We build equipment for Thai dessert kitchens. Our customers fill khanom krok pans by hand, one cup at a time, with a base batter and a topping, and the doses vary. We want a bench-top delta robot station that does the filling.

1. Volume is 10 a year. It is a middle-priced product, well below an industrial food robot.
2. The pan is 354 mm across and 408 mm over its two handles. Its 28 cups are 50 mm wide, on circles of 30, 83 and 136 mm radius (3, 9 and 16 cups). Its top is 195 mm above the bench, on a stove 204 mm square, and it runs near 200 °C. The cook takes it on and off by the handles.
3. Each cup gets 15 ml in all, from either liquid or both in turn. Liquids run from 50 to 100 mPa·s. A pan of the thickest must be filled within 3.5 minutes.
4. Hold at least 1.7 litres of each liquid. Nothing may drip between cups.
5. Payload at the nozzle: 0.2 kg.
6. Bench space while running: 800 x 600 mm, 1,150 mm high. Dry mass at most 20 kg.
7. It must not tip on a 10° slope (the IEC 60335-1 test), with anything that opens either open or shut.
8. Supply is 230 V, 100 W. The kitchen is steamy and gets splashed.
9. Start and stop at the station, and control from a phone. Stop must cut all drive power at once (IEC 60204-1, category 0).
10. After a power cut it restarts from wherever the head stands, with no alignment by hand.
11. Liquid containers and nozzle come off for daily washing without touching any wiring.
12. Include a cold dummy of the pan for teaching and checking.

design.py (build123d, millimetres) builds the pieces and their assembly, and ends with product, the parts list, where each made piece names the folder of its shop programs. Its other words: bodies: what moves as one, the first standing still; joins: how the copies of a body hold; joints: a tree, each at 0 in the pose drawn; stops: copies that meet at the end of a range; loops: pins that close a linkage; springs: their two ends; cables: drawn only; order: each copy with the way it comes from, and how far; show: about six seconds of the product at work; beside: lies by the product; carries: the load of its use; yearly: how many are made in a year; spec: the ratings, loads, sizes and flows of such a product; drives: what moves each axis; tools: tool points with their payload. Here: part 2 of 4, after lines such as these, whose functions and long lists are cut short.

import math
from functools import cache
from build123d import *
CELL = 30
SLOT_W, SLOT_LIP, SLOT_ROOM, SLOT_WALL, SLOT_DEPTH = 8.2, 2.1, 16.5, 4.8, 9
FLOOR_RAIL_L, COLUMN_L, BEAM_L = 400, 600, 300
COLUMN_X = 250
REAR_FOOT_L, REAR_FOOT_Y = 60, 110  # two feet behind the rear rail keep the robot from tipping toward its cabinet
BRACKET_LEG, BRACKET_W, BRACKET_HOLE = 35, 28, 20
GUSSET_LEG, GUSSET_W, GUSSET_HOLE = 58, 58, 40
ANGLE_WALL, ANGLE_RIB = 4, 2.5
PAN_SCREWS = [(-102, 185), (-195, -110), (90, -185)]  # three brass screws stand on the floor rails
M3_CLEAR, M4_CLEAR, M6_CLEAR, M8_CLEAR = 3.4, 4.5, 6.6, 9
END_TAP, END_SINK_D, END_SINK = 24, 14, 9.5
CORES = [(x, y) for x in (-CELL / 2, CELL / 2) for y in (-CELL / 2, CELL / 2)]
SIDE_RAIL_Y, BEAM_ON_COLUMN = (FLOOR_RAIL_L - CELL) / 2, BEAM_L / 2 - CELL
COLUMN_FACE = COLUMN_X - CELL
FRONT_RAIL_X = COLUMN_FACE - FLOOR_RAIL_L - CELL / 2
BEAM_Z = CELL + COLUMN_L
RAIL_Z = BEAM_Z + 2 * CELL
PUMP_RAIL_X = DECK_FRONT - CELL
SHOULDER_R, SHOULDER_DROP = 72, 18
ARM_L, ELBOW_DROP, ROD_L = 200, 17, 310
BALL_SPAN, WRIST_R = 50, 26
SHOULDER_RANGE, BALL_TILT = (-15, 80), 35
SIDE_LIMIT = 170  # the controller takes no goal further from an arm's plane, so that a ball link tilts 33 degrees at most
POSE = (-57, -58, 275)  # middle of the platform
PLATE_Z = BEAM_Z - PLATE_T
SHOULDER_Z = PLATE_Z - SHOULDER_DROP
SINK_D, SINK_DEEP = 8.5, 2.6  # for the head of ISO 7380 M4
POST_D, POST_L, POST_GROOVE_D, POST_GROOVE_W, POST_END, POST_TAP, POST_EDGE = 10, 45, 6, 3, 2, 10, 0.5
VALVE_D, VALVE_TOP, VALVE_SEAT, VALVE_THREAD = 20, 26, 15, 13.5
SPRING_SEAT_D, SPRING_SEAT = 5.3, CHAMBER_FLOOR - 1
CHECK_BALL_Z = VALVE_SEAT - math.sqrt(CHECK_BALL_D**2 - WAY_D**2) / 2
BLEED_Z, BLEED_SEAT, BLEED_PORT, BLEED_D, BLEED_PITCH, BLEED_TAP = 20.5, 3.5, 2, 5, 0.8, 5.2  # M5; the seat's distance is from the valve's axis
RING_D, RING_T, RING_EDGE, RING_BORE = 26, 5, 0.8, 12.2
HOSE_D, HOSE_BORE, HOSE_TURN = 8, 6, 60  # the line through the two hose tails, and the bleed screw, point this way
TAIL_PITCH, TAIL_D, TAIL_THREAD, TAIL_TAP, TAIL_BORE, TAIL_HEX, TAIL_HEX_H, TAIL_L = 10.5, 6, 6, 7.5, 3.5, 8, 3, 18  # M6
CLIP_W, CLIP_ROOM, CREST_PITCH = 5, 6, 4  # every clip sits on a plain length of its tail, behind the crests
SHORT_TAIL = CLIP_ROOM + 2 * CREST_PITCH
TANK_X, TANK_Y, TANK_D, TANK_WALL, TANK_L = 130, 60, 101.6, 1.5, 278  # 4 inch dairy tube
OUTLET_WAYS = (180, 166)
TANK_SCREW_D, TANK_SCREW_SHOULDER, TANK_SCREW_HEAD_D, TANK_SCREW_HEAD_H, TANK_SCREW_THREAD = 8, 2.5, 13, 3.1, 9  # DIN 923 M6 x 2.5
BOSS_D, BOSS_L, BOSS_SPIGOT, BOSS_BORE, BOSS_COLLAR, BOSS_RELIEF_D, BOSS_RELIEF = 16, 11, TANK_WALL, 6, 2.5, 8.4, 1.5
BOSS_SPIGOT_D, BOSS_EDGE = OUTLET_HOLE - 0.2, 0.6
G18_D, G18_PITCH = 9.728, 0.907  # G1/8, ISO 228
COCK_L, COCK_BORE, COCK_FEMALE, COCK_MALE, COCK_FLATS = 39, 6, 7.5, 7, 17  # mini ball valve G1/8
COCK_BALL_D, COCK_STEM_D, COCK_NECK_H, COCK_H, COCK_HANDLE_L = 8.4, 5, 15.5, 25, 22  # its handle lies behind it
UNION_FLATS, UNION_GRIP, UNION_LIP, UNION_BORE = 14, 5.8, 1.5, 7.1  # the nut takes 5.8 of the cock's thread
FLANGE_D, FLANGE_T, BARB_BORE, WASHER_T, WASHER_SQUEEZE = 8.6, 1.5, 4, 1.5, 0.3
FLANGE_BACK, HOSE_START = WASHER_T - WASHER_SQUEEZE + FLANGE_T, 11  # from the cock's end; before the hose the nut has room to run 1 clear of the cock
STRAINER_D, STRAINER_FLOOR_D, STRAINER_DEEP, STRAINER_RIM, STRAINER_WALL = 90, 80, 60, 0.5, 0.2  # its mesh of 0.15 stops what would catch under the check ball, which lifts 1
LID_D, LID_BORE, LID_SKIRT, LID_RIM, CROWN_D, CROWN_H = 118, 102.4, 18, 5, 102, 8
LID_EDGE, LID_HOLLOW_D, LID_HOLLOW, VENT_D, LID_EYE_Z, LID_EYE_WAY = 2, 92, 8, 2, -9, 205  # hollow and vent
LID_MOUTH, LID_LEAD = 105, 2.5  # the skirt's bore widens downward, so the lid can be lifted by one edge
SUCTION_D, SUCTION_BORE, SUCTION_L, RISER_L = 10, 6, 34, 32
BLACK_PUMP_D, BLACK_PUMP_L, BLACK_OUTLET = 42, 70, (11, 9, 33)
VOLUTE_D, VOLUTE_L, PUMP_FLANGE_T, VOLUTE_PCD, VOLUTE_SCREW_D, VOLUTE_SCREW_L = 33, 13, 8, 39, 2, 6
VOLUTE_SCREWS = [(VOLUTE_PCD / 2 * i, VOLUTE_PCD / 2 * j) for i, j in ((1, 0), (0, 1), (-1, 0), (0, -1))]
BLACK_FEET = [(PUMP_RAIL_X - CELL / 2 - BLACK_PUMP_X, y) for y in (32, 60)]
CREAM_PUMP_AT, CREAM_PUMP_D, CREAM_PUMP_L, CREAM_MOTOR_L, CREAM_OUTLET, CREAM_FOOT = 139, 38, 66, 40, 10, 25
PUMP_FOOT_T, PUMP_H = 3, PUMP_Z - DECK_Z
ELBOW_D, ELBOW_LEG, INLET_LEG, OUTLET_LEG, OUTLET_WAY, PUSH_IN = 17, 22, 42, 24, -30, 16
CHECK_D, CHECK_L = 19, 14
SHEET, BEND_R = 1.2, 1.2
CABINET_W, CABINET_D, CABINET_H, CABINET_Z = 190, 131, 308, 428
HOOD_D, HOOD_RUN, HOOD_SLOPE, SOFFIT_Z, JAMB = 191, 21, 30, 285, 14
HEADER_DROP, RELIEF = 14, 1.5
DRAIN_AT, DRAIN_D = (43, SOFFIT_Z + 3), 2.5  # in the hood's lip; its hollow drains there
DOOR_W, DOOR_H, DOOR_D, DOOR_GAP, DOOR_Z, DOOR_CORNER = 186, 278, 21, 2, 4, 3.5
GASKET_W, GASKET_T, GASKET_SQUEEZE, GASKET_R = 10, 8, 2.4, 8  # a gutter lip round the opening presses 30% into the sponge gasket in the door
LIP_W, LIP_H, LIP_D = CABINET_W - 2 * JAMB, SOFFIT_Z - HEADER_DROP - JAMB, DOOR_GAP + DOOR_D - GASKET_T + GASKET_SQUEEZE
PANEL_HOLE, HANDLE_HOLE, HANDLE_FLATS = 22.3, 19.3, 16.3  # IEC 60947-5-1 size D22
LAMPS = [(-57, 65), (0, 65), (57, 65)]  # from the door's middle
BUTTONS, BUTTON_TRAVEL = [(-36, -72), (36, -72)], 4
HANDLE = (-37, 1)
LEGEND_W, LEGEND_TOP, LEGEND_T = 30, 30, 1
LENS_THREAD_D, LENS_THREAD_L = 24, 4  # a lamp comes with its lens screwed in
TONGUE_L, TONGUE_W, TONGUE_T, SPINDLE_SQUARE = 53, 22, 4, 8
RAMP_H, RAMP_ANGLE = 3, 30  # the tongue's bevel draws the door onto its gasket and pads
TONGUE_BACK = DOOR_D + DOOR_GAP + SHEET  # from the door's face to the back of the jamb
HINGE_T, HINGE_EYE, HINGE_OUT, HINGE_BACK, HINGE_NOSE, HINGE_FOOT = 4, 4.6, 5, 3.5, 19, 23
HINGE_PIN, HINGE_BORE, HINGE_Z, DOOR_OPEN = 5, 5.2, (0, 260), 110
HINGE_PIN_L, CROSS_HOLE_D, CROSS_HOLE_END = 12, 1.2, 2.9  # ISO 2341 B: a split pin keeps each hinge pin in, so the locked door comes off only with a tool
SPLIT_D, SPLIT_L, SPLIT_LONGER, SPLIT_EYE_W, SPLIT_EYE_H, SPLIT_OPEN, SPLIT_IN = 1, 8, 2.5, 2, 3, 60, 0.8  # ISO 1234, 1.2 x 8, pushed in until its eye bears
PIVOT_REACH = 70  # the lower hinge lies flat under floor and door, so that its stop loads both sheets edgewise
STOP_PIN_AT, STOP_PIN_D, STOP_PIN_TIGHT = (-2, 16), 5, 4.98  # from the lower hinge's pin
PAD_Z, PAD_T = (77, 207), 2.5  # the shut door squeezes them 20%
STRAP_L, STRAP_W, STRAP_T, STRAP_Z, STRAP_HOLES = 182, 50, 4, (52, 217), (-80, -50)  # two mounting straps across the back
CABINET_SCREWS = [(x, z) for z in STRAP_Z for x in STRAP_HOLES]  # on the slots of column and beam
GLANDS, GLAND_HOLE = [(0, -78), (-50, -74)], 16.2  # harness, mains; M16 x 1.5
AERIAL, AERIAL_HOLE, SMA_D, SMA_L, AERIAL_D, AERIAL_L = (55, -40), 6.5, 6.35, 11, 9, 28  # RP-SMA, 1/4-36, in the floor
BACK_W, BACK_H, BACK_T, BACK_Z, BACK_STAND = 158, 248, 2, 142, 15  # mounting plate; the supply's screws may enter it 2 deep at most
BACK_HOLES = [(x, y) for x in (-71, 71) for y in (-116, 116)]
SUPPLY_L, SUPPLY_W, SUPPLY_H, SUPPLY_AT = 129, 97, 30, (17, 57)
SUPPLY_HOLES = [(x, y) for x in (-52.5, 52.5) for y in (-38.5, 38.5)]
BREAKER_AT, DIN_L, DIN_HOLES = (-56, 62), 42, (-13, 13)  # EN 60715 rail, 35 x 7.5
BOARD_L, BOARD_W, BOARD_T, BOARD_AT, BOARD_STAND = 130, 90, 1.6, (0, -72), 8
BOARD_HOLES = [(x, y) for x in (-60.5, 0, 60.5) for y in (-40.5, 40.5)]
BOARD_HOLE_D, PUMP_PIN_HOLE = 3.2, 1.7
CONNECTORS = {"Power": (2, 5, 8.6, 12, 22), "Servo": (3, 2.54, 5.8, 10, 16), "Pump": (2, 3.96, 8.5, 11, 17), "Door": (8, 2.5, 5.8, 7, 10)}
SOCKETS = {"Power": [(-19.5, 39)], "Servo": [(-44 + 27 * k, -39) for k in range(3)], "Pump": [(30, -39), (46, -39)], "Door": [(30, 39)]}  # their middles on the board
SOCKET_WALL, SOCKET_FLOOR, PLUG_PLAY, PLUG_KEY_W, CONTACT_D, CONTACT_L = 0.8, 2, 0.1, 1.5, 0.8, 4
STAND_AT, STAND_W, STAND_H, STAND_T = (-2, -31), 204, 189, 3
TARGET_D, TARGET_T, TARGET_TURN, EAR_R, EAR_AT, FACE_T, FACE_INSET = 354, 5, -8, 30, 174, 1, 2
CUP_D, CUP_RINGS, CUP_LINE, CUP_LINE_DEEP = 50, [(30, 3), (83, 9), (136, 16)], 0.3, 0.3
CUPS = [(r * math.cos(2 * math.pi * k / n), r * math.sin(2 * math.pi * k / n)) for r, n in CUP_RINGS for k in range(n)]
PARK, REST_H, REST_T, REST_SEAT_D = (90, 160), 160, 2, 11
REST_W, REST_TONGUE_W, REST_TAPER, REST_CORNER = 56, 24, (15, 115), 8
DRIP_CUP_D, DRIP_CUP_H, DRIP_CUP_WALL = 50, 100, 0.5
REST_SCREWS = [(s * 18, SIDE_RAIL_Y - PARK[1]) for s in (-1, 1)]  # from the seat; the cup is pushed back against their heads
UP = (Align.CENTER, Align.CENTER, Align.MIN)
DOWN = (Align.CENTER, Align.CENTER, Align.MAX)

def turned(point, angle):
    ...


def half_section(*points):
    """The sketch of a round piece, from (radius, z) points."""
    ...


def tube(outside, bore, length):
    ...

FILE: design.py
def make_tank_screw():
    """The shoulder stands on z = 0."""
    top = TANK_SCREW_SHOULDER + TANK_SCREW_HEAD_H
    with BuildPart() as bolt:
        Cylinder(3, TANK_SCREW_THREAD, align=DOWN)  # M6
        Cylinder(TANK_SCREW_D / 2, TANK_SCREW_SHOULDER, align=UP)
        with Locations((0, 0, top)):
            Cylinder(TANK_SCREW_HEAD_D / 2, TANK_SCREW_HEAD_H, align=DOWN)
        chamfer(bolt.edges().group_by(Axis.Z)[0] + bolt.edges().group_by(Axis.Z)[-1], 0.6)
        with Locations((0, 0, top)):
            Box(TANK_SCREW_HEAD_D, 1.6, 1.6, align=DOWN, mode=Mode.SUBTRACT)
    return bolt.part


def make_tank_boss():
    """Its shoulder on z = 0 lies against the tank, and its spigot is welded flush inside; the cock screws onto its G1/8 thread."""
    spigot, r, start = BOSS_SPIGOT_D / 2, G18_D / 2, BOSS_COLLAR + BOSS_RELIEF
    with BuildPart() as boss:
        revolve(half_section((BOSS_BORE / 2, -BOSS_SPIGOT), (spigot, -BOSS_SPIGOT), (spigot, 0), (BOSS_D / 2, 0), (BOSS_D / 2, BOSS_COLLAR), (BOSS_RELIEF_D / 2, BOSS_COLLAR),
                             (BOSS_RELIEF_D / 2, start), (r, start), (r, BOSS_L - BOSS_EDGE), (r - BOSS_EDGE, BOSS_L), (BOSS_BORE / 2, BOSS_L)), Axis.Z)
    return boss.part


def make_cock_body():
    """The pipe's axis is x, with the female end at +x and the ball's middle at the origin; the stem is z."""
    male_end, female_end = Plane.YZ.offset(-COCK_L / 2), Plane.YZ.offset(COCK_L / 2)
    with BuildPart() as body:
        with Locations(male_end):
            Cylinder(G18_D / 2, COCK_MALE, align=UP)
        chamfer(body.edges().group_by(Axis.X)[0], BOSS_EDGE)
        with Locations(female_end):
            Cylinder(COCK_FLATS / 2 - 0.5, COCK_L - COCK_MALE, align=DOWN)
        for plane, length in ((male_end.offset(COCK_MALE), 5), (female_end, -COCK_FEMALE - 2)):
            with BuildSketch(plane):
                RegularPolygon(COCK_FLATS / 2, 6, major_radius=False)
            extrude(amount=length)
        Cylinder(COCK_STEM_D, COCK_NECK_H, align=UP)
        with Locations(female_end):
            Hole(G18_D / 2, COCK_FEMALE)
            Hole(COCK_BORE / 2, COCK_L)
        Sphere(COCK_BALL_D / 2 + 0.15, mode=Mode.SUBTRACT)
        Cylinder(COCK_STEM_D / 2 + 0.1, COCK_H, align=UP, mode=Mode.SUBTRACT)
    return body.part


def make_cock_handle():
    """Ball, stem and T handle, standing open."""
    low = COCK_NECK_H + 0.3
    with BuildPart() as handle:
        Sphere(COCK_BALL_D / 2)
        Cylinder(COCK_STEM_D / 2, low + 1, align=UP)
        Cylinder(COCK_BORE / 2, COCK_L, rotation=(0, 90, 0), mode=Mode.SUBTRACT)
        with BuildSketch(Plane.XY.offset(low)):
            Circle(COCK_STEM_D)
            SlotOverall(COCK_HANDLE_L, 5.5)
        extrude(amount=COCK_H - low)
        fillet(handle.faces().sort_by(Axis.Z)[-1].edges(), 0.8)
    return handle.part


def make_strainer():
    """Its rim lies on the tank's mouth, on z = 0; the batter is poured in through it."""
    mouth, floor = STRAINER_D / 2, STRAINER_FLOOR_D / 2
    with BuildPart() as strainer:
        revolve(half_section((0, -STRAINER_DEEP), (floor, -STRAINER_DEEP), (mouth, 0), (TANK_D / 2, 0), (TANK_D / 2, STRAINER_RIM), (mouth - STRAINER_WALL, STRAINER_RIM),
                             (floor - STRAINER_WALL, STRAINER_WALL - STRAINER_DEEP), (0, STRAINER_WALL - STRAINER_DEEP)), Axis.Z)
    return strainer.part


def make_lid():
    """The strainer's rim lies on z = 0."""
    r, top = LID_D / 2, LID_RIM + CROWN_H
    with BuildPart() as lid:
        with BuildSketch(Plane.XZ) as section:
            Polygon((VENT_D / 2, LID_HOLLOW), (LID_HOLLOW_D / 2, LID_HOLLOW), (LID_HOLLOW_D / 2, 0), (LID_BORE / 2, 0), (LID_MOUTH / 2, LID_LEAD - LID_SKIRT), (LID_MOUTH / 2 + LID_LEAD, -LID_SKIRT), (r, -LID_SKIRT),
                    (r, LID_RIM), (CROWN_D / 2, LID_RIM), (CROWN_D / 2, top), (VENT_D / 2, top), align=None)
            fillet(section.vertices().filter_by(lambda v: (v.X, v.Y) in ((r, LID_RIM), (CROWN_D / 2, top))), LID_EDGE)
        revolve(axis=Axis.Z)
        with Locations(Location((LID_BORE / 2 - 1, 0, LID_EYE_Z), (0, 90, 0))):
            Cylinder(1.5, r, align=UP, mode=Mode.SUBTRACT)  # M3
    return lid.part


HOSE_EYE_D, HOSE_EYE_WIRE, HOSE_EYE_THREAD = 10, 2.6, 6.4
HOSE_EYE_AT = HOSE_EYE_D / 2 + HOSE_EYE_WIRE + 0.5


def make_hose_eye():
    with BuildPart() as eye:
        Cylinder(1.5, HOSE_EYE_THREAD, align=DOWN)
        Cylinder(HOSE_EYE_WIRE / 2 - 0.1, 1.8, align=UP)
        with Locations(Location((0, 0, HOSE_EYE_AT), (90, 0, 0))):
            Torus((HOSE_EYE_D + HOSE_EYE_WIRE) / 2, HOSE_EYE_WIRE / 2)
    return eye.part


def barbs(root, count):
    """(radius, z) points of a tail for a hose of 6 bore: room for the clip, then the crests."""
    start = root + CLIP_ROOM
    return [(HOSE_BORE / 2, root), (HOSE_BORE / 2, start), *[p for k in range(count) for p in ((3.4, start + CREST_PITCH * k), (2.9, start + CREST_PITCH * (k + 1)))]]


def make_hose_barb():
    """The union's flanged tail; the cock's end lies on z = 0. A low spigot keeps the washer on it when the tank is off."""
    face, bore = FLANGE_BACK - FLANGE_T, BARB_BORE / 2
    with BuildPart() as barb:
        revolve(half_section((bore, face / 2), (COCK_BORE / 2, face / 2), (COCK_BORE / 2, face), (FLANGE_D / 2, face), (FLANGE_D / 2, FLANGE_BACK), (HOSE_BORE / 2, FLANGE_BACK),
                             *barbs(HOSE_START, 2)[1:], (bore, HOSE_START + SHORT_TAIL)), Axis.Z)
    return barb.part


def make_union_nut():
    """The cock's end lies on z = 0."""
    with BuildPart() as nut:
        with BuildSketch(Plane.XY.offset(-UNION_GRIP)):
            RegularPolygon(UNION_FLATS / 2, 6, major_radius=False)
            Circle(UNION_BORE / 2, mode=Mode.SUBTRACT)
        extrude(amount=UNION_GRIP + FLANGE_BACK + UNION_LIP)
        with Locations((0, 0, FLANGE_BACK)):
            Hole(G18_D / 2, UNION_GRIP + FLANGE_BACK)
    return nut.part


def make_hose_tail():
    """The hexagon stands on z = 0, with the thread below it and the tail above."""
    r, bore = TAIL_D / 2, TAIL_BORE / 2
    with BuildPart() as tail:
        revolve(half_section((bore, -TAIL_THREAD), (r - 0.5, -TAIL_THREAD), (r, 0.5 - TAIL_THREAD), *barbs(TAIL_HEX_H, 3), (bore, TAIL_HEX_H + TAIL_L)), Axis.Z)
        with BuildSketch():
            RegularPolygon(TAIL_HEX / 2, 6, major_radius=False)
            Circle(bore, mode=Mode.SUBTRACT)
        extrude(amount=TAIL_HEX_H)
    return tail.part


def hose_clip(hose):
    with BuildPart() as clip:
        Cylinder(hose / 2 + 0.5, CLIP_W)
        with Locations((hose / 2 + 1, 0, 0)):
            Box(3, 3, CLIP_W)  # the ears, pinched to open it
        Hole(hose / 2 - 0.1)
    return clip.part


def make_suction_hose():
    return tube(SUCTION_D, SUCTION_BORE, SUCTION_L)


def make_riser_hose():
    return tube(SUCTION_D, SUCTION_BORE, RISER_L)


def make_black_pump():
    """The axis is y, with the inlet at -y and the head's face on y = 0; the outlet stands up."""
    r, (out_x, out_y, out_z) = BLACK_PUMP_D / 2, BLACK_OUTLET
    along = Plane(origin=(0, 0, 0), x_dir=(1, 0, 0), z_dir=(0, 1, 0))
    with BuildPart() as pump:
        with Locations(along):
            Cylinder(VOLUTE_D / 2, VOLUTE_L, align=UP)
        with Locations(along.offset(VOLUTE_L)):
            Cylinder(r - 1, BLACK_PUMP_L - VOLUTE_L, align=UP)
        fillet(pump.edges().filter_by(GeomType.CIRCLE).sort_by(Axis.Y)[0], 2)
        fillet(pump.edges().filter_by(GeomType.CIRCLE).sort_by(Axis.Y)[-1], 4)
        for start in (0, PUMP_FLANGE_T / 2 + 0.2):  # the flanges of volute and motor, with their seam
            with Locations(along.offset(VOLUTE_L + start)):
                Cylinder(r + 1.5, PUMP_FLANGE_T / 2 - 0.2, align=UP)
        with Locations(along.offset(VOLUTE_L)):
            with PolarLocations(VOLUTE_D / 2, 4, start_angle=45):
                Box(7, 1.6, VOLUTE_L - 3, align=DOWN)  # ribs
            with Locations(*VOLUTE_SCREWS):
                Cylinder(VOLUTE_SCREW_D / 2, VOLUTE_SCREW_L, align=UP, mode=Mode.SUBTRACT)
        with Locations(along):
            Cylinder(r - 9, 2, align=DOWN)  # the volute's step round the inlet
            Cylinder(7, 3, align=DOWN)
            Cylinder(G18_D / 2, 10, align=DOWN)
        with Locations((out_x, out_y, 0)):
            Cylinder(6, out_z, align=UP)
            Cylinder(G18_D / 2, out_z + 6, align=UP)
        with Locations((-8, 46, -PUMP_H)):
            Box(46, 40, PUMP_FOOT_T, align=UP)
        with Locations((0, 46, -PUMP_H)):
            Box(22, 30, 10, align=UP)
        with Locations(*[(x, y, -PUMP_H) for x, y in BLACK_FEET]):
            Cylinder(M4_CLEAR / 2, PUMP_FOOT_T, align=UP, mode=Mode.SUBTRACT)
        with Locations(along.offset(4)):
            Cylinder(VOLUTE_D / 2 - 2.5, 10, align=UP, mode=Mode.SUBTRACT)  # the impeller's room
            Cylinder(3, 20, align=DOWN, mode=Mode.SUBTRACT)
        with Locations((out_x, out_y, 0)):
            Cylinder(3, out_z + 6, align=UP, mode=Mode.SUBTRACT)
    return pump.part


def make_volute_screw():
    """A pan head with a cross recess, as the black pump comes with it."""
    with BuildPart() as bolt:
        Cylinder(VOLUTE_SCREW_D, 1.6, align=UP)
        fillet(bolt.edges().sort_by(Axis.Z)[-1], 0.8)
        Cylinder(VOLUTE_SCREW_D / 2, VOLUTE_SCREW_L, align=DOWN)
        with Locations(Location((0, 0, 1.6), 0), Location((0, 0, 1.6), 90)):
            Box(2, 0.5, 1, align=DOWN, mode=Mode.SUBTRACT)
    return bolt.part


def cream_feet():
    """The two foot holes, which fall on the slots of the pump rail."""
    c, s = turned((1, 0), OUTLET_WAYS[1])
    return [((PUMP_RAIL_X - side * CELL / 2 - TANK_X + side * CREAM_FOOT * s) / c - CREAM_PUMP_AT, side * CREAM_FOOT) for side in (-1, 1)]


def make_cream_pump():
    """The axis is x, with the inlet at -x and the head's face on x = 0; the outlet stands up."""
    r, tail = CREAM_PUMP_D / 2, [(0, 0), *barbs(0, 2), (0, SHORT_TAIL)]
    with BuildPart() as pump:
        with BuildSketch(Plane.YZ.offset(CREAM_PUMP_L)) as housing:  # the motor's square housing
            with Locations((0, -PUMP_H)):
                Rectangle(CREAM_PUMP_D, PUMP_H + r, align=(Align.CENTER, Align.MIN))
            fillet(housing.vertices().group_by(Axis.Y)[-1], 7)
        extrude(amount=-CREAM_MOTOR_L)
        with Locations(Plane.YZ):
            Cylinder(r - 0.5, CREAM_PUMP_L - CREAM_MOTOR_L, align=UP)
        fillet(pump.edges().filter_by(GeomType.CIRCLE).sort_by(Axis.X)[0], 3)
        with Locations(Plane.YZ.offset(19)):
            Cylinder(r + 1.5, 4, align=UP)
        with Locations((CREAM_OUTLET, 0, 0)):
            Cylinder(6, r + 4, align=UP)
        with BuildSketch():
            Polygon(*[(-z, radius) for radius, z in tail], align=None)
        revolve(axis=Axis.X)
        with BuildSketch(Plane.XZ):
            Polygon(*[(CREAM_OUTLET + radius, r + 4 + z) for radius, z in tail], align=None)
        revolve(axis=Axis((CREAM_OUTLET, 0, 0), (0, 0, 1)))
        with Locations((43, 0, -PUMP_H)):
            Box(34, 2 * CREAM_FOOT + 12, PUMP_FOOT_T, align=UP)
        with Locations(*[(x, y, -PUMP_H) for x, y in cream_feet()]):
            Cylinder(M4_CLEAR / 2, PUMP_FOOT_T, align=UP, mode=Mode.SUBTRACT)
        with Locations(Plane.YZ.offset(5)):
            Cylinder(r - 4, 10, align=UP, mode=Mode.SUBTRACT)  # the impeller's room
            Cylinder(2, 25, align=DOWN, mode=Mode.SUBTRACT)
        with Locations((CREAM_OUTLET, 0, 0)):
            Cylinder(2, 50, align=UP, mode=Mode.SUBTRACT)
    return pump.part


def push_in_elbow(leg, hose):
    """The G1/8 socket opens toward -z, the push-in end toward +x."""
    r = ELBOW_D / 2
    with BuildPart() as elbow:
        with Locations((0, 0, r - 1)):
            Cylinder(r - 0.5, ELBOW_LEG - 3 + r - 1, align=DOWN)
        fillet(elbow.edges().group_by(Axis.Z)[-1], 4)
        with Locations(Plane.YZ):
            Cylinder(r - 2, leg, align=UP)
        with Locations(Plane.YZ.offset(leg - 3)):
            Cylinder(r + 0.5, leg / 2, align=DOWN)  # the collet's housing
        with Locations((0, 0, 3 - ELBOW_LEG)):
            Cylinder(G18_D / 2, 8, align=UP, mode=Mode.SUBTRACT)
            Cylinder(3, ELBOW_LEG, align=UP, mode=Mode.SUBTRACT)
        with Locations(Plane.YZ.offset(leg)):
            Cylinder(hose / 2, PUSH_IN, align=DOWN, mode=Mode.SUBTRACT)
            Cylinder(HOSE_BORE / 2 - 0.5, leg, align=DOWN, mode=Mode.SUBTRACT)
    return elbow.part


def make_black_check_valve():
    with BuildPart() as valve:
        revolve(half_section((G18_D / 2, 0), (7, 0), (CHECK_D / 2, 4), (CHECK_D / 2, CHECK_L), (G18_D / 2, CHECK_L), (G18_D / 2, CHECK_L + 7), (2, CHECK_L + 7), (2, 7), (G18_D / 2, 7)), Axis.Z)
    return valve.part


def make_brass_check_valve():
    """A tail below z = 0, a push-in socket for the delivery hose above."""
    with BuildPart() as valve:
        revolve(half_section((2, -SHORT_TAIL), *[(r, -z) for r, z in reversed(barbs(0, 2))], (6, 0), (6, 9), (5.5, 9), (5.5, 11), (6, 11), (6, 22), (HOSE_D / 2, 22), (HOSE_D / 2, 10), (2, 10)), Axis.Z)
    return valve.part


# ---------------------------------------------------------------- cabinet
def folded(points, thick=SHEET, inside_r=BEND_R):
    """The section of a bent sheet whose outside runs through the points, with the metal on their left."""
    pts = [Vector(*p) for p in points]
    normals = [Vector(0, 0, 1).cross((b - a).normalized()) for a, b in zip(pts, pts[1:])]
    inner = [p + (m + n) * (thick / (1 + m.dot(n))) for p, m, n in zip(pts, [normals[0], *normals], [*normals, normals[-1]])]
    with BuildSketch() as section:
        Polygon(*[(p.X, p.Y) for p in pts + inner[::-1]], align=None)
        for corners, radius in ((pts, inside_r + thick), (inner, inside_r)):
            fillet(section.vertices().filter_by(lambda v: any((Vector(v) - c).length < 1e-6 for c in corners[1:-1])), radius)
    return section.sketch


INSIDE_W = CABINET_W - 2 * SHEET
HOOD_EDGE = CABINET_H - HOOD_RUN * math.tan(math.radians(HOOD_SLOPE))
WRAP_LINE = [(-CABINET_D, JAMB), (-CABINET_D, 0), (0, 0), (0, CABINET_H), (HOOD_RUN - HOOD_D, CABINET_H), (-HOOD_D, HOOD_EDGE), (-HOOD_D, SOFFIT_Z)]
HEADER_LINE = [(-CABINET_D + SHEET, SOFFIT_Z - HEADER_DROP), (-CABINET_D + SHEET, SOFFIT_Z + SHEET), (SHEET - HOOD_D, SOFFIT_Z + SHEET)]
JAMB_Z = (JAMB + RELIEF, SOFFIT_Z - HEADER_DROP - RELIEF)


def make_cabinet_wrap():
    """Sill, floor, back, roof and rain hood in one strip."""
    with BuildPart() as wrap:
        with BuildSketch(Plane.YZ):
            add(folded(WRAP_LINE))
        extrude(amount=INSIDE_W / 2, both=True)
        with Locations(*[Location((x, 0, z), (90, 0, 0)) for x, z in CABINET_SCREWS]):
            Cylinder(M6_CLEAR / 2, SHEET, align=UP, mode=Mode.SUBTRACT)
        with Locations(*GLANDS):
            Cylinder(GLAND_HOLE / 2, SHEET, align=UP, mode=Mode.SUBTRACT)
        with Locations(AERIAL):
            Cylinder(AERIAL_HOLE / 2, SHEET, align=UP, mode=Mode.SUBTRACT)
        with Locations(Location((DRAIN_AT[0], -HOOD_D, DRAIN_AT[1]), (90, 0, 0))):
            Hole(DRAIN_D / 2, SHEET)
    return wrap.part


def make_mounting_strap():
    with BuildPart() as strap:
        with BuildSketch():
            RectangleRounded(STRAP_L, STRAP_W, 3)
            with Locations(*[(x, 0) for x in STRAP_HOLES]):
                Circle(M6_CLEAR / 2, mode=Mode.SUBTRACT)
        extrude(amount=STRAP_T)
    return strap.part


def make_cabinet_header():
    """Closes the hood from below, and forms the top of the door's opening."""
    with BuildPart() as header:
        with BuildSketch(Plane.YZ):
            add(folded(HEADER_LINE))
        extrude(amount=INSIDE_W / 2, both=True)
    return header.part


def side_outline(jamb):
    """A side wall in (y, z); between two reliefs its front edge stands at y = jamb."""
    low, high, deep = *JAMB_Z, -CABINET_D + BEND_R + SHEET + RELIEF
    with BuildSketch() as outline:
        Polygon(*WRAP_LINE[1:], (-CABINET_D, SOFFIT_Z), (-CABINET_D, high + RELIEF), (deep, high + RELIEF), (deep, high), (jamb, high), (jamb, low), (deep, low), (deep, low - RELIEF), (-CABINET_D, low - RELIEF), align=None)
        fillet(outline.vertices().filter_by(lambda v: any(math.dist((v.X, v.Y), c) < 1e-6 for c in WRAP_LINE[1:-1])), BEND_R + SHEET)
    return outline.sketch


def make_left_side():
    """The outer face lies on x = 0."""
    root = -CABINET_D + BEND_R + SHEET
    with BuildPart() as side:
        with BuildSketch(Plane.YZ):
            add(side_outline(root))
        extrude(amount=SHEET)
        with BuildSketch(Plane.XY.offset(JAMB_Z[0])):
            add(folded([(0, root + RELIEF), (0, -CABINET_D), (JAMB, -CABINET_D)]))
        extrude(amount=JAMB_Z[1] - JAMB_Z[0])
    return side.part


def make_right_side():
    with BuildPart() as side:
        add(mirror(make_left_side(), Plane.YZ, mode=Mode.PRIVATE))
    return side.part


LIP_LINE = [(-LIP_W / 2, LIP_H / 2), (-LIP_W / 2, 0), (LIP_W / 2, 0), (LIP_W / 2, LIP_H / 2)]


def make_gutter_lip():
    """Half of the collar that stands forward in the opening; what gets in at the door's edge runs down outside it."""
    with BuildPart() as lip:
        extrude(folded(LIP_LINE), amount=LIP_D, dir=(0, 0, 1))
    return lip.part


def make_door_gasket():
    with BuildPart() as gasket:
        with BuildSketch():
            RectangleRounded(LIP_W - SHEET + GASKET_W, LIP_H - SHEET + GASKET_W, GASKET_R)
            Rectangle(LIP_W - SHEET - GASKET_W, LIP_H - SHEET - GASKET_W, mode=Mode.SUBTRACT)
        extrude(amount=GASKET_T)
    return gasket.part


def door_holes():
    with BuildSketch() as holes:
        with Locations(*LAMPS, *BUTTONS):
            Circle(PANEL_HOLE / 2)
        with BuildSketch(mode=Mode.PRIVATE) as keyed:
            Circle(HANDLE_HOLE / 2)
            Rectangle(HANDLE_FLATS, HANDLE_HOLE, mode=Mode.INTERSECT)
        with Locations(HANDLE):
            add(keyed.sketch)
    return holes.sketch


def make_door():
    """Its face lies on z = 0, its flanges point to -z."""
    with BuildPart() as door:
        for plane, width, length in ((Plane.XZ, DOOR_W, DOOR_H), (Plane.YZ, DOOR_H, DOOR_W)):
            with BuildSketch(plane):
                add(folded([(width / 2, -DOOR_D), (width / 2, 0), (-width / 2, 0), (-width / 2, -DOOR_D)]))
            extrude(amount=length / 2 - DOOR_CORNER, both=True)
        extrude(door_holes(), amount=-SHEET, mode=Mode.SUBTRACT)
    return door.part


def hinge_lug_outline():
    """The pin is the origin and the foot lies on x = -HINGE_OUT."""
    with BuildSketch() as outline:
        with BuildLine():
            Polyline((HINGE_EYE, 0), (0, HINGE_FOOT), (-HINGE_OUT, HINGE_FOOT), (-HINGE_OUT, 6), (-HINGE_EYE, 0))
            ThreePointArc((-HINGE_EYE, 0), (0, -HINGE_EYE), (HINGE_EYE, 0))
        make_face()
    return outline.sketch


def floor_pivot_outline():
    with BuildSketch() as outline:
        with BuildLine():
            Polyline((HINGE_EYE, 0), (HINGE_EYE, HINGE_FOOT), (-PIVOT_REACH, HINGE_FOOT), (-PIVOT_REACH, 0), (-2 * HINGE_OUT, 0), (0, -HINGE_EYE))
            RadiusArc((0, -HINGE_EYE), (HINGE_EYE, 0), -HINGE_EYE)
        make_face()
        fillet(outline.vertices().group_by(Axis.X)[0] + outline.vertices().group_by(Axis.Y)[-1].sort_by(Axis.X)[-1:], 3)
    return outline.sketch


def door_pivot_outline():
    """Its nose stops the open door against a pin in the floor pivot, so the blow stays in the two plates."""
    flank = STOP_PIN_AT[0] + STOP_PIN_D / 2
    back = -HINGE_BACK - DOOR_GAP
    front = back - DOOR_D + BEND_R + SHEET
    nose = [turned(p, -DOOR_OPEN) for p in ((-HINGE_EYE, 0), (-HINGE_EYE, 3), (flank, 10), (flank, HINGE_NOSE), (flank + 6, HINGE_NOSE))]
    with BuildSketch() as outline:
        with BuildLine():
            Polyline(*nose, (-HINGE_OUT, front), (-PIVOT_REACH, front), (-PIVOT_REACH, back), (-HINGE_EYE, back), (-HINGE_EYE, 0))
            RadiusArc((-HINGE_EYE, 0), nose[0], HINGE_EYE)
        make_face()
        fillet(outline.vertices().group_by(Axis.X)[0], 3)
    return outline.sketch


def hinge_leaf(outline):
    with BuildPart() as lug:
        extrude(outline, amount=HINGE_T, dir=(0, 0, 1))
        Hole(HINGE_BORE / 2)
    return lug.part


def make_hinge_lug():
    return hinge_leaf(hinge_lug_outline())


def make_floor_pivot():
    with BuildPart() as pivot:
        add(hinge_leaf(floor_pivot_outline()))
        with Locations(STOP_PIN_AT):
            Hole(STOP_PIN_TIGHT / 2)
    return pivot.part


def make_door_pivot():
    return hinge_leaf(door_pivot_outline())


def make_hinge_pin():
    """Clevis pin, ISO 2341 B; the underside of its head lies on z = 0, and its cross hole runs along y."""
    with BuildPart() as pin:
        Cylinder(HINGE_PIN / 2, HINGE_PIN_L, align=DOWN)
        Cylinder(4, 1.6, align=UP)
        chamfer(pin.edges().group_by(Axis.Z)[0], 0.8)
        with Locations((0, 0, CROSS_HOLE_END - HINGE_PIN_L)):
            Cylinder(CROSS_HOLE_D / 2, 2 * HINGE_PIN, rotation=(90, 0, 0), mode=Mode.SUBTRACT)
    return pin.part


def make_split_pin():
    """The foot of its eye lies on z = 0; the legs run down through the hinge pin and are opened along x."""
    gap = 0.01 * SPLIT_D
    r, h = (SPLIT_EYE_W - SPLIT_D) / 2 + gap, SPLIT_EYE_H - SPLIT_EYE_W / 2  # inside of the eye, and its middle
    foot_r = (h**2 + gap**2 - r**2) / (2 * (r - gap))
    x, z = (foot_r + gap) * r / (foot_r + r), foot_r * h / (foot_r + r)
    with BuildPart() as pin:
        for side, length in ((1, SPLIT_L + SPLIT_LONGER), (-1, SPLIT_L)):
            with BuildSketch() as wire:
                Circle(SPLIT_D / 2)
                with Locations((side * (gap - SPLIT_D), 0)):
                    Rectangle(2 * SPLIT_D, 2 * SPLIT_D, mode=Mode.SUBTRACT)
            with BuildLine(Plane.XZ) as leg:
                straight = Line((side * gap, 0), (side * gap, SPLIT_IN - HINGE_PIN))
                bent = JernArc((side * gap, SPLIT_IN - HINGE_PIN), (0, -1), SPLIT_D, side * SPLIT_OPEN)
                PolarLine(bent @ 1, length - straight.length - bent.length, direction=bent % 1)
            sweep(wire.sketch, path=leg.line)
        with BuildLine(Plane.XZ) as eye:
            foot = TangentArc((-gap, 0), (-x, z), tangent=(0, 1))
            ring = TangentArc((-x, z), (x, z), tangent=foot % 1)
            TangentArc((x, z), (gap, 0), tangent=ring % 1)
        sweep(wire.sketch, path=eye.line)
    return pin.part


def stop_sector(radius, start, end):
    with BuildSketch() as sector:
        with BuildLine():
            arc = CenterArc((0, 0), radius, start, end - start)
            Polyline(arc @ 1, (0, 0), arc @ 0)
        make_face()
    return sector.sketch

def make_handle_rose():
    """The fixed part of the quarter-turn handle; the door's face lies on z = 0."""
    with BuildPart() as rose:
        Cylinder(9.5, 14, align=DOWN)  # M19 x 1, with two flats
        Box(16, 20, 14, align=DOWN, mode=Mode.INTERSECT)
        with BuildSketch(Plane.XZ):
            with BuildLine():
                Polyline((10, 9), (9, 14), (0, 14), (0, 0), (21, 0), (21, 2))
                RadiusArc((21, 2), (10, 9), -16)
            make_face()
        revolve(axis=Axis.Z)
        Hole(6.05)
        with BuildSketch(Plane.XY.offset(8)):
            add(stop_sector(8, 0, 135))  # room for the stop lug's quarter turn
        extrude(amount=3, mode=Mode.SUBTRACT)
    return rose.part


def make_handle_lever():
    with BuildPart() as lever:
        with Locations((0, 0, 14.1)):
            Cylinder(7.5, 14, align=UP)
        with Locations((0, 0, 25)):
            Cylinder(11, 13, align=UP)
        fillet(lever.edges().group_by(Axis.Z)[-1], 4)
        for y, wide, thick in ((0, 9.5, 5), (-18, 8, 4.5), (-36, 6, 3.5), (-46, 3, 2)):
            with BuildSketch(Plane.XZ.offset(-y)):
                with Locations((0, 31.5)):
                    Ellipse(wide, thick)
        loft()
        with BuildSketch(Plane.XY.offset(38)):  # the lock's barrel and its keyway
            Circle(6)
            Circle(5.5, mode=Mode.SUBTRACT)
            Rectangle(1.6, 7)
        extrude(amount=-1.5, mode=Mode.SUBTRACT)
        with Locations((0, 0, 15)):
            Cylinder(6, 15 + TONGUE_BACK, align=DOWN)
        with Locations((0, 0, -TONGUE_BACK)):
            Box(SPINDLE_SQUARE, SPINDLE_SQUARE, TONGUE_T - 0.1, align=DOWN)
        with BuildSketch(Plane.XY.offset(8.1)):
            add(stop_sector(7.9, 0, 45))
        extrude(amount=2.8)
        with Locations((0, 0, -TONGUE_BACK - TONGUE_T)):
            Cylinder(2, 10, align=UP, mode=Mode.SUBTRACT)  # M4
    return lever.part


def make_latch_tongue():
    with BuildPart() as tongue:
        with BuildSketch():
            SlotCenterToCenter(TONGUE_L - TONGUE_W / 2, TONGUE_W)
            with Locations(((TONGUE_L - TONGUE_W / 2) / 2, 0)):
                Rectangle(SPINDLE_SQUARE + 0.2, SPINDLE_SQUARE + 0.2, mode=Mode.SUBTRACT)
        extrude(amount=TONGUE_T)
        top = tongue.faces().sort_by(Axis.Z)[-1]
        chamfer(top.outer_wire().edges(), RAMP_H / math.tan(math.radians(RAMP_ANGLE)), RAMP_H, reference=top)
    return tongue.part


def make_legend_plate():
    with BuildPart() as plate:
        with BuildSketch() as outline:
            Circle(LEGEND_W / 2)
            Rectangle(LEGEND_W, LEGEND_TOP, align=(Align.CENTER, Align.MIN))
            fillet(outline.vertices().group_by(Axis.Y)[-1], 2)
            Circle(PANEL_HOLE / 2, mode=Mode.SUBTRACT)
        extrude(amount=LEGEND_T)
    return plate.part


LAMP_DEPTH, LAMP_SCREW_X, BUTTON_DEPTH, BUTTON_SCREW = 42, 6, 52, (-10, 14)


def make_lamp_body():
    with BuildPart() as body:
        Cylinder(14.5, 5, align=UP)
        Cylinder(11, LAMP_DEPTH, align=DOWN)
        with Locations((0, 0, 5)):
            Hole(LENS_THREAD_D / 2, LENS_THREAD_L)
        with Locations((-12, 0, -LAMP_DEPTH), (12, 0, -LAMP_DEPTH)):
            Box(22, 13.6, 9, align=UP, mode=Mode.SUBTRACT)  # a bay for each terminal
        with Locations((-LAMP_SCREW_X, 0, 9 - LAMP_DEPTH), (LAMP_SCREW_X, 0, 9 - LAMP_DEPTH)):
            Cylinder(3.25, 4, align=DOWN)
    return body.part


def make_lamp_lens():
    with BuildPart() as lens:
        with Locations((0, 0, 5)):
            Cylinder(13.5, 10, align=UP)
            Cylinder(LENS_THREAD_D / 2, LENS_THREAD_L, align=DOWN)
        fillet(lens.edges().group_by(Axis.Z)[-1], 3.6)
    return lens.part


def ring_nut(outside, thread, thick, grips):
    with BuildPart() as nut:
        with BuildSketch():
            Circle(outside / 2)
            with PolarLocations(outside / 2 + 0.5, grips):
                Circle(1.5, mode=Mode.SUBTRACT)
            Circle(thread / 2, mode=Mode.SUBTRACT)
        extrude(amount=thick)
    return nut.part


def make_button_barrel():
    with BuildPart() as barrel:
        Cylinder(14.75, 11, align=UP)
        chamfer(barrel.edges().sort_by(Axis.Z)[-1], 2.2)
        Cylinder(11, 18, align=DOWN)
        with Locations((0, 0, 1.2)):
            Cylinder(11.35, 20, align=UP, mode=Mode.SUBTRACT)
    return barrel.part


def make_button_cap():
    with BuildPart() as cap:
        with Locations((0, 0, 1.2 + BUTTON_TRAVEL)):
            Cylinder(11.25, 5.8, align=UP)
        fillet(cap.edges().sort_by(Axis.Z)[-1], 0.8)
    return cap.part


def make_contact_block():
    x, y = BUTTON_SCREW
    with BuildPart() as block:
        with BuildSketch(Plane.XY.offset(-14)):
            RectangleRounded(30, 40, 2)
        extrude(amount=-10)
        with Locations((0, 0, -14)):
            Hole(11, 4)
        with Locations((x, 0, -24)):
            Box(9.6, 38, BUTTON_DEPTH - 24, align=DOWN)
        with Locations((x, -y, -BUTTON_DEPTH), (x, y, -BUTTON_DEPTH)):
            Cylinder(3.3, 2, align=UP, mode=Mode.SUBTRACT)  # terminal screws
    return block.part


def make_gland():
    with BuildPart() as gland:
        with BuildSketch():
            RegularPolygon(9.5, 6, major_radius=False)
        extrude(amount=5.5)
        with BuildSketch(Plane.XY.offset(6.5)):
            RegularPolygon(9.5, 6, major_radius=False)
        extrude(amount=8)
        revolve(half_section((0, -8), (8, -8), (8, 14.5), (9.1, 14.5), (8.7, 19), (6.2, 23), (0, 23)), Axis.Z)
        Hole(5)
    return gland.part


SUPPLY_SCREWS = [(u + SUPPLY_AT[0], v + SUPPLY_AT[1]) for u, v in (turned(p, -90) for p in SUPPLY_HOLES)]
DIN_SCREWS = [(BREAKER_AT[0] + x, BREAKER_AT[1]) for x in DIN_HOLES]
BOARD_SCREWS = [(BOARD_AT[0] + x, BOARD_AT[1] + y) for x, y in BOARD_HOLES]


def make_mounting_plate():
    with BuildPart() as plate:
        with BuildSketch():
            RectangleRounded(BACK_W, BACK_H, 3)
            with Locations(*BACK_HOLES, *DIN_SCREWS):
                Circle(M4_CLEAR / 2, mode=Mode.SUBTRACT)
            with Locations(*SUPPLY_SCREWS, *BOARD_SCREWS):
                Circle(M3_CLEAR / 2, mode=Mode.SUBTRACT)
        extrude(amount=BACK_T)
    return plate.part


SUPPLY_TERMINALS = [(SUPPLY_L / 2 - 8.5, -SUPPLY_W / 2 + 3 + (k + 0.5) * 9.5, 19.5) for k in range(7)]  # L, N, earth, -V, -V, +V, +V


def make_power_supply():
    with BuildPart() as supply:
        with Locations((-8.5, 0, 0)):
            Box(SUPPLY_L - 17, SUPPLY_W, SUPPLY_H, align=UP)
        Box(SUPPLY_L, SUPPLY_W, 1.5, align=UP)
        x, y, _ = SUPPLY_TERMINALS[3]
        with Locations((x - 1, y, 0)):
            Box(15, 68, 17, align=UP)
            with GridLocations(0, 9.5, 1, 8):
                Box(15, 1.5, 25, align=UP)  # barriers
        with Locations(*SUPPLY_TERMINALS):
            Cylinder(3.3, 2.5, align=DOWN)
        with Locations((-8.5, 0, SUPPLY_H)):
            with GridLocations(11, 11, 9, 8):
                Box(6, 6, 2, mode=Mode.SUBTRACT)  # vents
        with Locations(*SUPPLY_HOLES):
            Cylinder(3.5, 5, align=UP)
            Cylinder(1.5, 3, align=UP, mode=Mode.SUBTRACT)  # M3
    return supply.part


def make_terminal_cover():
    with BuildPart() as cover:
        with Locations((SUPPLY_L / 2, SUPPLY_TERMINALS[3][1], SUPPLY_H - 0.5)):
            Box(17, 68, 1.2, align=(Align.MAX, Align.CENTER, Align.MAX))
            Box(1.2, 68, 7, align=(Align.MAX, Align.CENTER, Align.MAX))
    return cover.part


def make_din_rail():
    with BuildPart() as rail:
        with BuildSketch(Plane.YZ):
            Polygon((-17.5, 7.5), (-17.5, 6.5), (-13.5, 6.5), (-13.5, 0), (13.5, 0), (13.5, 6.5), (17.5, 6.5), (17.5, 7.5), (12.5, 7.5), (12.5, 1), (-12.5, 1), (-12.5, 7.5), align=None)
        extrude(amount=DIN_L / 2, both=True)
        with Locations(*[(x, 0, 1) for x in DIN_HOLES]):
            Hole(M4_CLEAR / 2)
    return rail.part


BREAKER_TERMINALS = [(x, y, 22) for y in (41, -41) for x in (-9, 9)]


def make_breaker():
    """Two poles, clipped over the rail's edges."""
    with BuildPart() as breaker:
        with BuildSketch(Plane.YZ):
            half = [(17.55, 7.5), (17.55, 6.45), (16.8, 6.45), (17.55, 3), (41, 3), (41, 50), (22.5, 50), (22.5, 72)]
            Polygon(*half, *[(-y, z) for y, z in reversed(half)], align=None)
        extrude(amount=18, both=True)
        with Locations((0, 6, 72)):
            Box(32, 7, 7, align=UP)  # toggle
        with Locations(*[(x, y * 0.78, 50) for x, y, _ in BREAKER_TERMINALS]):
            Hole(3.5, 6)
    return breaker.part


def make_controller_board():
    with BuildPart() as board:
        with BuildSketch():
            Rectangle(BOARD_L, BOARD_W)
            with Locations(*BOARD_HOLES):
                Circle(BOARD_HOLE_D / 2, mode=Mode.SUBTRACT)
            with Locations(*[pole for middle in SOCKETS["Pump"] for pole in poles("Pump", middle)]):
                Circle(PUMP_PIN_HOLE / 2, mode=Mode.SUBTRACT)
        extrude(amount=BOARD_T)
    return board.part


def poles(kind, middle=(0, 0)):
    """Where a connector's contacts stand, from pole 1 on."""
    count, pitch, *_ = CONNECTORS[kind]
    return [(middle[0] + (k - (count - 1) / 2) * pitch, middle[1]) for k in range(count)]


def board_socket(kind):
    count, pitch, width, height, _ = CONNECTORS[kind]
    with BuildPart() as socket:
        Box(count * pitch + 2 * SOCKET_WALL, width, height, align=UP)
        with Locations((0, 0, SOCKET_FLOOR)):
            Box(count * pitch, width - 2 * SOCKET_WALL, height, align=UP, mode=Mode.SUBTRACT)
            Box(PLUG_KEY_W, width, height, align=(Align.CENTER, Align.MAX, Align.MIN), mode=Mode.SUBTRACT)
            with Locations(*poles(kind)):
                Cylinder(CONTACT_D / 2, CONTACT_L, align=UP)
    return socket.part


def lead_plug(kind):
    count, pitch, width, _, top = CONNECTORS[kind]
    with BuildPart() as plug:
        with BuildSketch(Plane.XY.offset(SOCKET_FLOOR)):
            Rectangle(count * pitch - PLUG_PLAY, width - 2 * SOCKET_WALL - PLUG_PLAY)
            Rectangle(PLUG_KEY_W - PLUG_PLAY, width / 2, align=(Align.CENTER, Align.MAX))
        extrude(amount=top - SOCKET_FLOOR)
        with Locations(*[(x, y, SOCKET_FLOOR) for x, y in poles(kind)]):
            Cylinder(CONTACT_D / 2 - 0.01, CONTACT_L + 0.5, align=UP, mode=Mode.SUBTRACT)  # sprung contacts
    return plug.part


SMA_HEX, SMA_HEX_H, SMA_NUT_H, SMA_COUPLING = 8, 2.5, 2, 5


def make_aerial_jack():
    """Its hexagon, with a sealing ring, lies inside on z = 0; the lead leaves the sleeve above."""
    with BuildPart() as jack:
        with BuildSketch():
            RegularPolygon(SMA_HEX / 2, 6, major_radius=False)
        extrude(amount=SMA_HEX_H)
        Cylinder(1.5, SMA_HEX_H + 5, align=UP)
        Cylinder(SMA_D / 2, SMA_L, align=DOWN)
    return jack.part


def make_aerial():
    """The jack's end lies on z = 0."""
    with BuildPart() as aerial:
        with Locations((0, 0, SMA_COUPLING)):
            Cylinder(AERIAL_D / 2, AERIAL_L, align=DOWN)
            Hole(SMA_D / 2, SMA_COUPLING)
        fillet(aerial.edges().group_by(Axis.Z)[0], 3)
    return aerial.part


TERMINAL_T, TERMINAL_L = 0.75, 17


def make_ring_terminal():
    with BuildPart() as terminal:
        with BuildSketch():
            Circle(4)
            Rectangle(8, 2.8, align=(Align.MIN, Align.CENTER))
            Circle(2.15, mode=Mode.SUBTRACT)
        extrude(amount=TERMINAL_T)
        with Locations(Location((7, 0, 1.65), (0, 90, 0))):
            Cylinder(2.15, TERMINAL_L - 7, align=UP)
    return terminal.part


def make_tie_mount():
    with BuildPart() as mount:
        with BuildSketch():
            RectangleRounded(28, 28, 2)
        extrude(amount=2)
        Box(12, 12, 6, align=UP)
        with Locations((0, 0, 2)):
            Box(14, 5, 2.5, align=UP, mode=Mode.SUBTRACT)
    return mount.part


def make_door_pad():
    with BuildPart() as pad:
        Box(8, 8, PAD_T, align=UP)
    return pad.part


def make_mains_plug():
    with BuildPart() as plug:
        with BuildSketch(Plane.YZ):
            RectangleRounded(34, 24, 8)
        with BuildSketch(Plane.YZ.offset(-40)):
            RectangleRounded(14, 13, 5)
        loft()
        with Locations(Plane.YZ):
            with Locations((-9.5, -4), (9.5, -4), (0, 7)):
                Cylinder(2.4, 19, align=UP)
    return plug.part


# ---------------------------------------------------------------- stand, target and nozzle rest
def make_stand_wall():
    with BuildPart() as wall:
        Box(STAND_W - STAND_T, STAND_H, STAND_T, align=UP)
    return wall.part


def target_outline(inset):
    with BuildSketch() as outline:
        Circle(TARGET_D / 2 - inset)
        with PolarLocations(EAR_AT, 2):
            Circle(EAR_R - inset)
        fillet(outline.vertices().filter_by(lambda v: abs(v.Y) > 1), 8 + inset)
    return outline.sketch


def make_target_board():
    with BuildPart() as board:
        extrude(target_outline(0), amount=TARGET_T)
    return board.part


def make_target_face():
    """The engraved rings mark the cups; the robot is taught and checked against them."""
    with BuildPart() as face:
        extrude(target_outline(FACE_INSET), amount=FACE_T)
        with BuildSketch(Plane.XY.offset(FACE_T)):
            with Locations(*CUPS):
                Circle((CUP_D + CUP_LINE) / 2)
                Circle((CUP_D - CUP_LINE) / 2, mode=Mode.SUBTRACT)
        extrude(amount=-CUP_LINE_DEEP, mode=Mode.SUBTRACT)
    return face.part


REST_BACK = FLOOR_RAIL_L / 2 - PARK[1]
REST_LINE = [(-DRIP_CUP_D / 2, 0), (REST_BACK, 0), (REST_BACK, REST_H), (-REST_TONGUE_W / 2, REST_H)]


def rest_outline(start, taper, end):
    """The wide foot narrows to the tongue between the two marks of the taper."""
    side = [(REST_W / 2, start), (REST_W / 2, taper[0]), (REST_TONGUE_W / 2, taper[1]), (REST_TONGUE_W / 2, end)]
    with BuildSketch() as outline:
        Polygon(*side, *[(-x, y) for x, y in reversed(side)], align=None)
    return outline.sketch


def make_nozzle_rest():
    """The origin lies under the seat, on the floor rail's top; the upright stands at +y."""
    with BuildPart() as rest:
        with BuildSketch(Plane.YZ):
            add(folded(REST_LINE, REST_T, REST_T))
        extrude(amount=REST_W / 2, both=True)
        with BuildSketch(Plane.XZ):
            add(rest_outline(0, REST_TAPER, REST_H))
        extrude(amount=REST_BACK, both=True, mode=Mode.INTERSECT)
        fillet(rest.edges().filter_by(Axis.Z).filter_by(lambda e: e.center().Y < 0), REST_CORNER)
        with Locations(*[(x, y, REST_T) for x, y in REST_SCREWS]):
            Hole(M6_CLEAR / 2, REST_T)
        with Locations((0, 0, REST_H)):
            Hole(REST_SEAT_D / 2, REST_T)
    return rest.part


def make_drip_cup():
    with BuildPart() as cup:
        Cylinder(DRIP_CUP_D / 2, DRIP_CUP_H, align=UP)
        fillet(cup.edges().sort_by(Axis.Z)[0], 1.5)
        offset(amount=-DRIP_CUP_WALL, openings=cup.faces().sort_by(Axis.Z)[-1])
    return cup.part


# ---------------------------------------------------------------- standard fasteners
KEY = {3: 2.5, 4: 3, 6: 5, 8: 6}
FLATS = {3: 5.5, 4: 7, 6: 10, 8: 13}
BUTTON_R = {3: 2.85, 4: 3.8, 6: 5.25, 8: 7}
PITCH = {3: 0.5, 4: 0.7, 6: 1}


def screw(kind, d, length):
    """kind: cap (ISO 4762) or button (ISO 7380)."""
    r, tip = d / 2, 0.12 * d
    head = {"cap": [(r, 0), (FLATS[d] / 2, 0), (FLATS[d] / 2, 0.9 * d), (FLATS[d] / 2 - 0.1 * d, d), (0, d)],
            "button": [(r, 0), (BUTTON_R[d], 0), (BUTTON_R[d], 0.08 * d), (0.72 * d, 0.33 * d), (0.42 * d, 0.55 * d), (0, 0.55 * d)]}[kind]
    with BuildPart() as bolt:
        revolve(half_section((0, -length), (r - tip, -length), (r, tip - length), *head), Axis.Z)
        with BuildSketch(Plane.XY.offset(head[-1][1])):
            RegularPolygon((KEY[d] if kind == "cap" else 0.65 * d) / 2, 6, major_radius=False)
        extrude(amount=-(0.55 if kind == "cap" else 0.35) * d, mode=Mode.SUBTRACT)
    return bolt.part


def hexagon(flats, thread, thick, collar=0):
    """A nut or standoff on z = 0; collar is the nylon ring of a lock nut."""
    with BuildPart() as nut:
        with BuildSketch():
            RegularPolygon(flats / 2, 6, major_radius=False)
        extrude(amount=thick)
        if collar:
            Cylinder(0.47 * flats, thick + collar, align=UP)
        Hole(thread / 2)
    return nut.part


def threaded_rod(d, length):
    with BuildPart() as rod:
        Cylinder(d / 2, length, align=DOWN)
        chamfer(rod.edges().group_by(Axis.Z)[0], 0.1 * d)
    return rod.part


STUD_FLANGE, NUT_M4_H = 1, 3.2


def weld_stud(d, length):
    with BuildPart() as stud:
        Cylinder(d / 2 + 0.75, STUD_FLANGE, align=UP)
        Cylinder(d / 2, length, align=UP)
        chamfer(stud.edges().group_by(Axis.Z)[-1], 0.1 * d)
    return stud.part


# ---------------------------------------------------------------- where each copy stands, and the order of assembly
X, Y, Z = Vector(1, 0, 0), Vector(0, 1, 0), Vector(0, 0, 1)
PLACES, BODIES, JOINS, ORDER, SLOTTED = {}, {"frame": []}, [], [], {}
JOINTS, LOOPS, DRIVES, CABLES = [], [], [], []


def at(point, z=Z, x=None):
    return Location(Plane(Vector(point), x_dir=x, z_dir=z))


def spot(place, *point):
    return (place * Pos(*point)).position


def way(place, *direction):
    return spot(place, *direction) - place.position


def listed(vector):
    return [round(v, 4) for v in vector]


def copy(piece, place, body="frame"):
    PLACES.setdefault(piece, []).append(place)
    name = f"{piece}-{len(PLACES[piece])}"
    BODIES.setdefault(body, []).append(name)
    return name


def put(names, direction=None, travel=60, **more):
    step = {"put": [names] if isinstance(names, str) else names, **more}
    return step if direction is None else {**step, "from": listed(direction), "travel": travel}


def group(name, steps, direction=None, travel=60, **more):
    return [{"group": name, "steps": steps}, put("@" + name, direction, travel, **more)]


def fit(piece, places, travel=60, body="frame"):
    """Copies that go in along their own -z, as screws do."""
    return put([copy(piece, p, body) for p in places], way(places[0], 0, 0, 1), travel)


def rail(piece, place, length, direction=None, travel=80):
    """A profile goes in with its slot nuts slid into it."""
    name = copy(piece, place)
    SLOTTED[name] = []
    ORDER.extend(group(name.lower(), [put(name), put(SLOTTED[name], way(place, 0, 0, 1), length + 10)], direction, travel))
    return name


def slot_screws(piece, into, points, normal, grip, nut="Slot nut M6"):
    """Screws through a grip into slot nuts; the points lie on the face of the profile."""
    kind, _, number = into.rpartition("-")
    along = way(PLACES[kind][int(number) - 1], 0, 0, 1)
    SLOTTED[into].extend(copy(nut, at(Vector(p) - normal * SLOT_LIP, normal, along)) for p in points)
    return fit(piece, [at(Vector(p) + normal * grip, normal) for p in points], 50)


def corner(piece, point, first, second):
    """A bracket in the corner between two profiles, each given with the direction in which its leg runs."""
    (rail_a, a), (rail_b, b) = first, second
    hole, across = (GUSSET_HOLE, (-CELL / 2, CELL / 2)) if piece == "Gusset" else (BRACKET_HOLE, (0,))
    ORDER.append(put(copy(piece, at(point, b, a)), (a + b).normalized(), 40))
    for into, leg, normal in ((rail_a, a, b), (rail_b, b, a)):
        ORDER.append(slot_screws("Frame screw", into, [Vector(point) + leg * hole + a.cross(b) * t for t in across], normal, ANGLE_WALL))


def cap(piece, place, into):
    name = copy(piece, place)
    JOINS.append([name, into, "press"])
    ORDER.append(put(name, way(place, 0, 0, 1), 20))


def directed(points):
    """Points are (body, place) or (body, place, direction); without a direction the cable runs midway between the ways from the last point and to the next."""
    spots, result = [Vector(p[1]) for p in points], []
    for k, p in enumerate(points):
        ahead = [(b - a).normalized() for a, b in zip(spots[max(k - 1, 0):k + 1], spots[max(k - 1, 0) + 1:k + 2])]
        result.append((p[0], spots[k], (Vector(p[2]) if len(p) > 2 else sum(ahead, Vector())).normalized()))
    return result


def alongside(points, radius, angle):
    """The way of one strand of a bundle that runs through the points."""
    side, (u, v), result = Z, turned((radius, 0), angle), []
    for body, point, ahead in directed(points):
        side = (side - ahead * side.dot(ahead)).normalized()
        result.append((body, point + side * u + ahead.cross(side) * v, ahead))
    return result


def cable(d, finish, *points):
    CABLES.append({"d": d, "finish": finish, "through": [[body, listed(point), listed(ahead)] for body, point, ahead in directed(points)]})


def fixed(*points):
    return [("frame", p) for p in points]


# Floor frame, column and beam
HALF = FLOOR_RAIL_L / 2
rear = rail("Rear rail", at((COLUMN_X, 0, CELL / 2), Y, X), FLOOR_RAIL_L)
sides = {s: rail("Floor rail", at((COLUMN_FACE - HALF, s * SIDE_RAIL_Y, CELL / 2), X, Y), FLOOR_RAIL_L, -X) for s in (-1, 1)}
ORDER.append(fit("Long end screw", [at((COLUMN_X + CELL - END_SINK, s * SIDE_RAIL_Y, CELL / 2), X) for s in (-1, 1)], 90))
for s in (-1, 1):
    corner("Corner bracket", (COLUMN_FACE, s * (HALF - CELL), CELL / 2), (sides[s], -X), (rear, -s * Y))
front = rail("Front rail", at((FRONT_RAIL_X, 0, CELL / 2), Y, X), FLOOR_RAIL_L, -X)
for s in (-1, 1):
    corner("Corner bracket", (FRONT_RAIL_X + CELL / 2, s * (HALF - CELL), CELL / 2), (sides[s], X), (front, -s * Y))
    cap("Floor rail cap", at((FRONT_RAIL_X, s * HALF, CELL / 2), s * Y, X), front)
feet = [copy("Rear foot", at((COLUMN_X + CELL + REAR_FOOT_L / 2, s * REAR_FOOT_Y, CELL / 2), -X, Y)) for s in (-1, 1)]
ORDER += [put(feet, X), fit("Long end screw", [at((COLUMN_FACE + END_SINK, s * REAR_FOOT_Y, CELL / 2), -X) for s in (-1, 1)], 90)]
for s, foot in zip((-1, 1), feet):
    cap("Floor rail cap", at((COLUMN_X + CELL + REAR_FOOT_L, s * REAR_FOOT_Y, CELL / 2), X, Y), foot)
for into, (x, y) in zip((sides[1], front, sides[-1]), PAN_SCREWS):
    ORDER.append(fit("Washer M6", [at((x, y, CELL))]))
    ORDER.append(slot_screws("Stove screw", into, [(x, y, CELL)], Z, 1.6, "Long slot nut"))
rest_at = Pos(*PARK, CELL)
rest, drip_cup = copy("Nozzle rest", rest_at), copy("Drip cup", rest_at * Pos(0, 0, REST_T))
JOINS.append([drip_cup, rest, "rests"])
ORDER += [put(rest, Z), slot_screws("Deck screw", sides[1], [spot(rest_at, x, y, 0) for x, y in REST_SCREWS], Z, REST_T), put(drip_cup, path=[[0, 0, 6], [70, 0, 0]])]
column = rail("Column", at((COLUMN_X, 0, CELL + COLUMN_L / 2), Z, X), COLUMN_L, Z)
ORDER.append(fit("Short end screw", [at((COLUMN_X + x, y, END_SINK), -Z) for x, y in CORES]))
for s in (-1, 1):
    corner("Gusset", (COLUMN_X, s * CELL, CELL), (rear, s * Y), (column, Z))
BEAM_FRONT = COLUMN_X + CELL - BEAM_L
beam = rail("Beam", at((BEAM_FRONT + BEAM_L / 2, 0, BEAM_Z + CELL), X, Y), BEAM_L, Z)
ORDER.append(fit("Long end screw", [at((COLUMN_X + x, y, RAIL_Z - END_SINK)) for x, y in CORES], 90))
corner("Gusset", (COLUMN_FACE, 0, BEAM_Z), (beam, -X), (column, -Z))
cap("Beam cap", at((BEAM_FRONT, 0, BEAM_Z + CELL), -X, Y), beam)


# Delta linkage
def shoulder_angle(platform, azimuth):
    """How far the line from shoulder to elbow points below the horizontal, with the platform's middle at this point."""
    u, t = turned(platform[:2], -azimuth)
    assert abs(t) <= SIDE_LIMIT
    u, down = u + WRIST_R - SHOULDER_R, SHOULDER_Z - platform[2]
    reach = math.hypot(ARM_L, ELBOW_DROP)
    return math.degrees(math.atan2(down, u) - math.acos((reach**2 + u**2 + t**2 + down**2 - ROD_L**2) / (2 * reach * math.hypot(u, down))))


def ball_range(azimuth):
    """A link tilts BALL_TILT from square. The range counts from the pose, in which it already stands tilted."""
    swing = round(BALL_TILT + math.degrees(math.asin(abs(turned(POSE[:2], -azimuth)[1]) / ROD_L)))
    return {"tilt": [-swing, swing], "lean": [-swing, swing], "turn": [-60, 60]}


plate = copy("Motor plate", at((0, 0, PLATE_Z), Z, X))
post = copy("Band post", at((0, 0, PLATE_Z - POST_L), Z, X))
head_steps = [put(plate), put(post, -Z), fit("Plate screw", [at((0, 0, BEAM_Z - SINK_DEEP))])]
platform_at = at(POSE, Z, X)
valve_at = platform_at * Rot(0, 0, HOSE_TURN)
platform, valve = copy("Platform", valve_at * Rot(0, 0, 180), "platform"), copy("Valve body", valve_at, "platform")
stem, nozzle = copy("Nozzle stem", platform_at, "platform"), copy("Nozzle", platform_at, "platform")
spring = copy("Valve spring", platform_at * Pos(0, 0, SPRING_SEAT), "platform")
check_ball = copy("Check ball", platform_at * Pos(0, 0, CHECK_BALL_Z), "check ball")
bleed_at = valve_at * at((BLEED_SEAT, 0, BLEED_Z), X, Y)
bleed = copy("Bleed screw", bleed_at, "bleed screw")
hose_head_at = valve_at * Pos(0, 0, VALVE_TOP + RING_T)
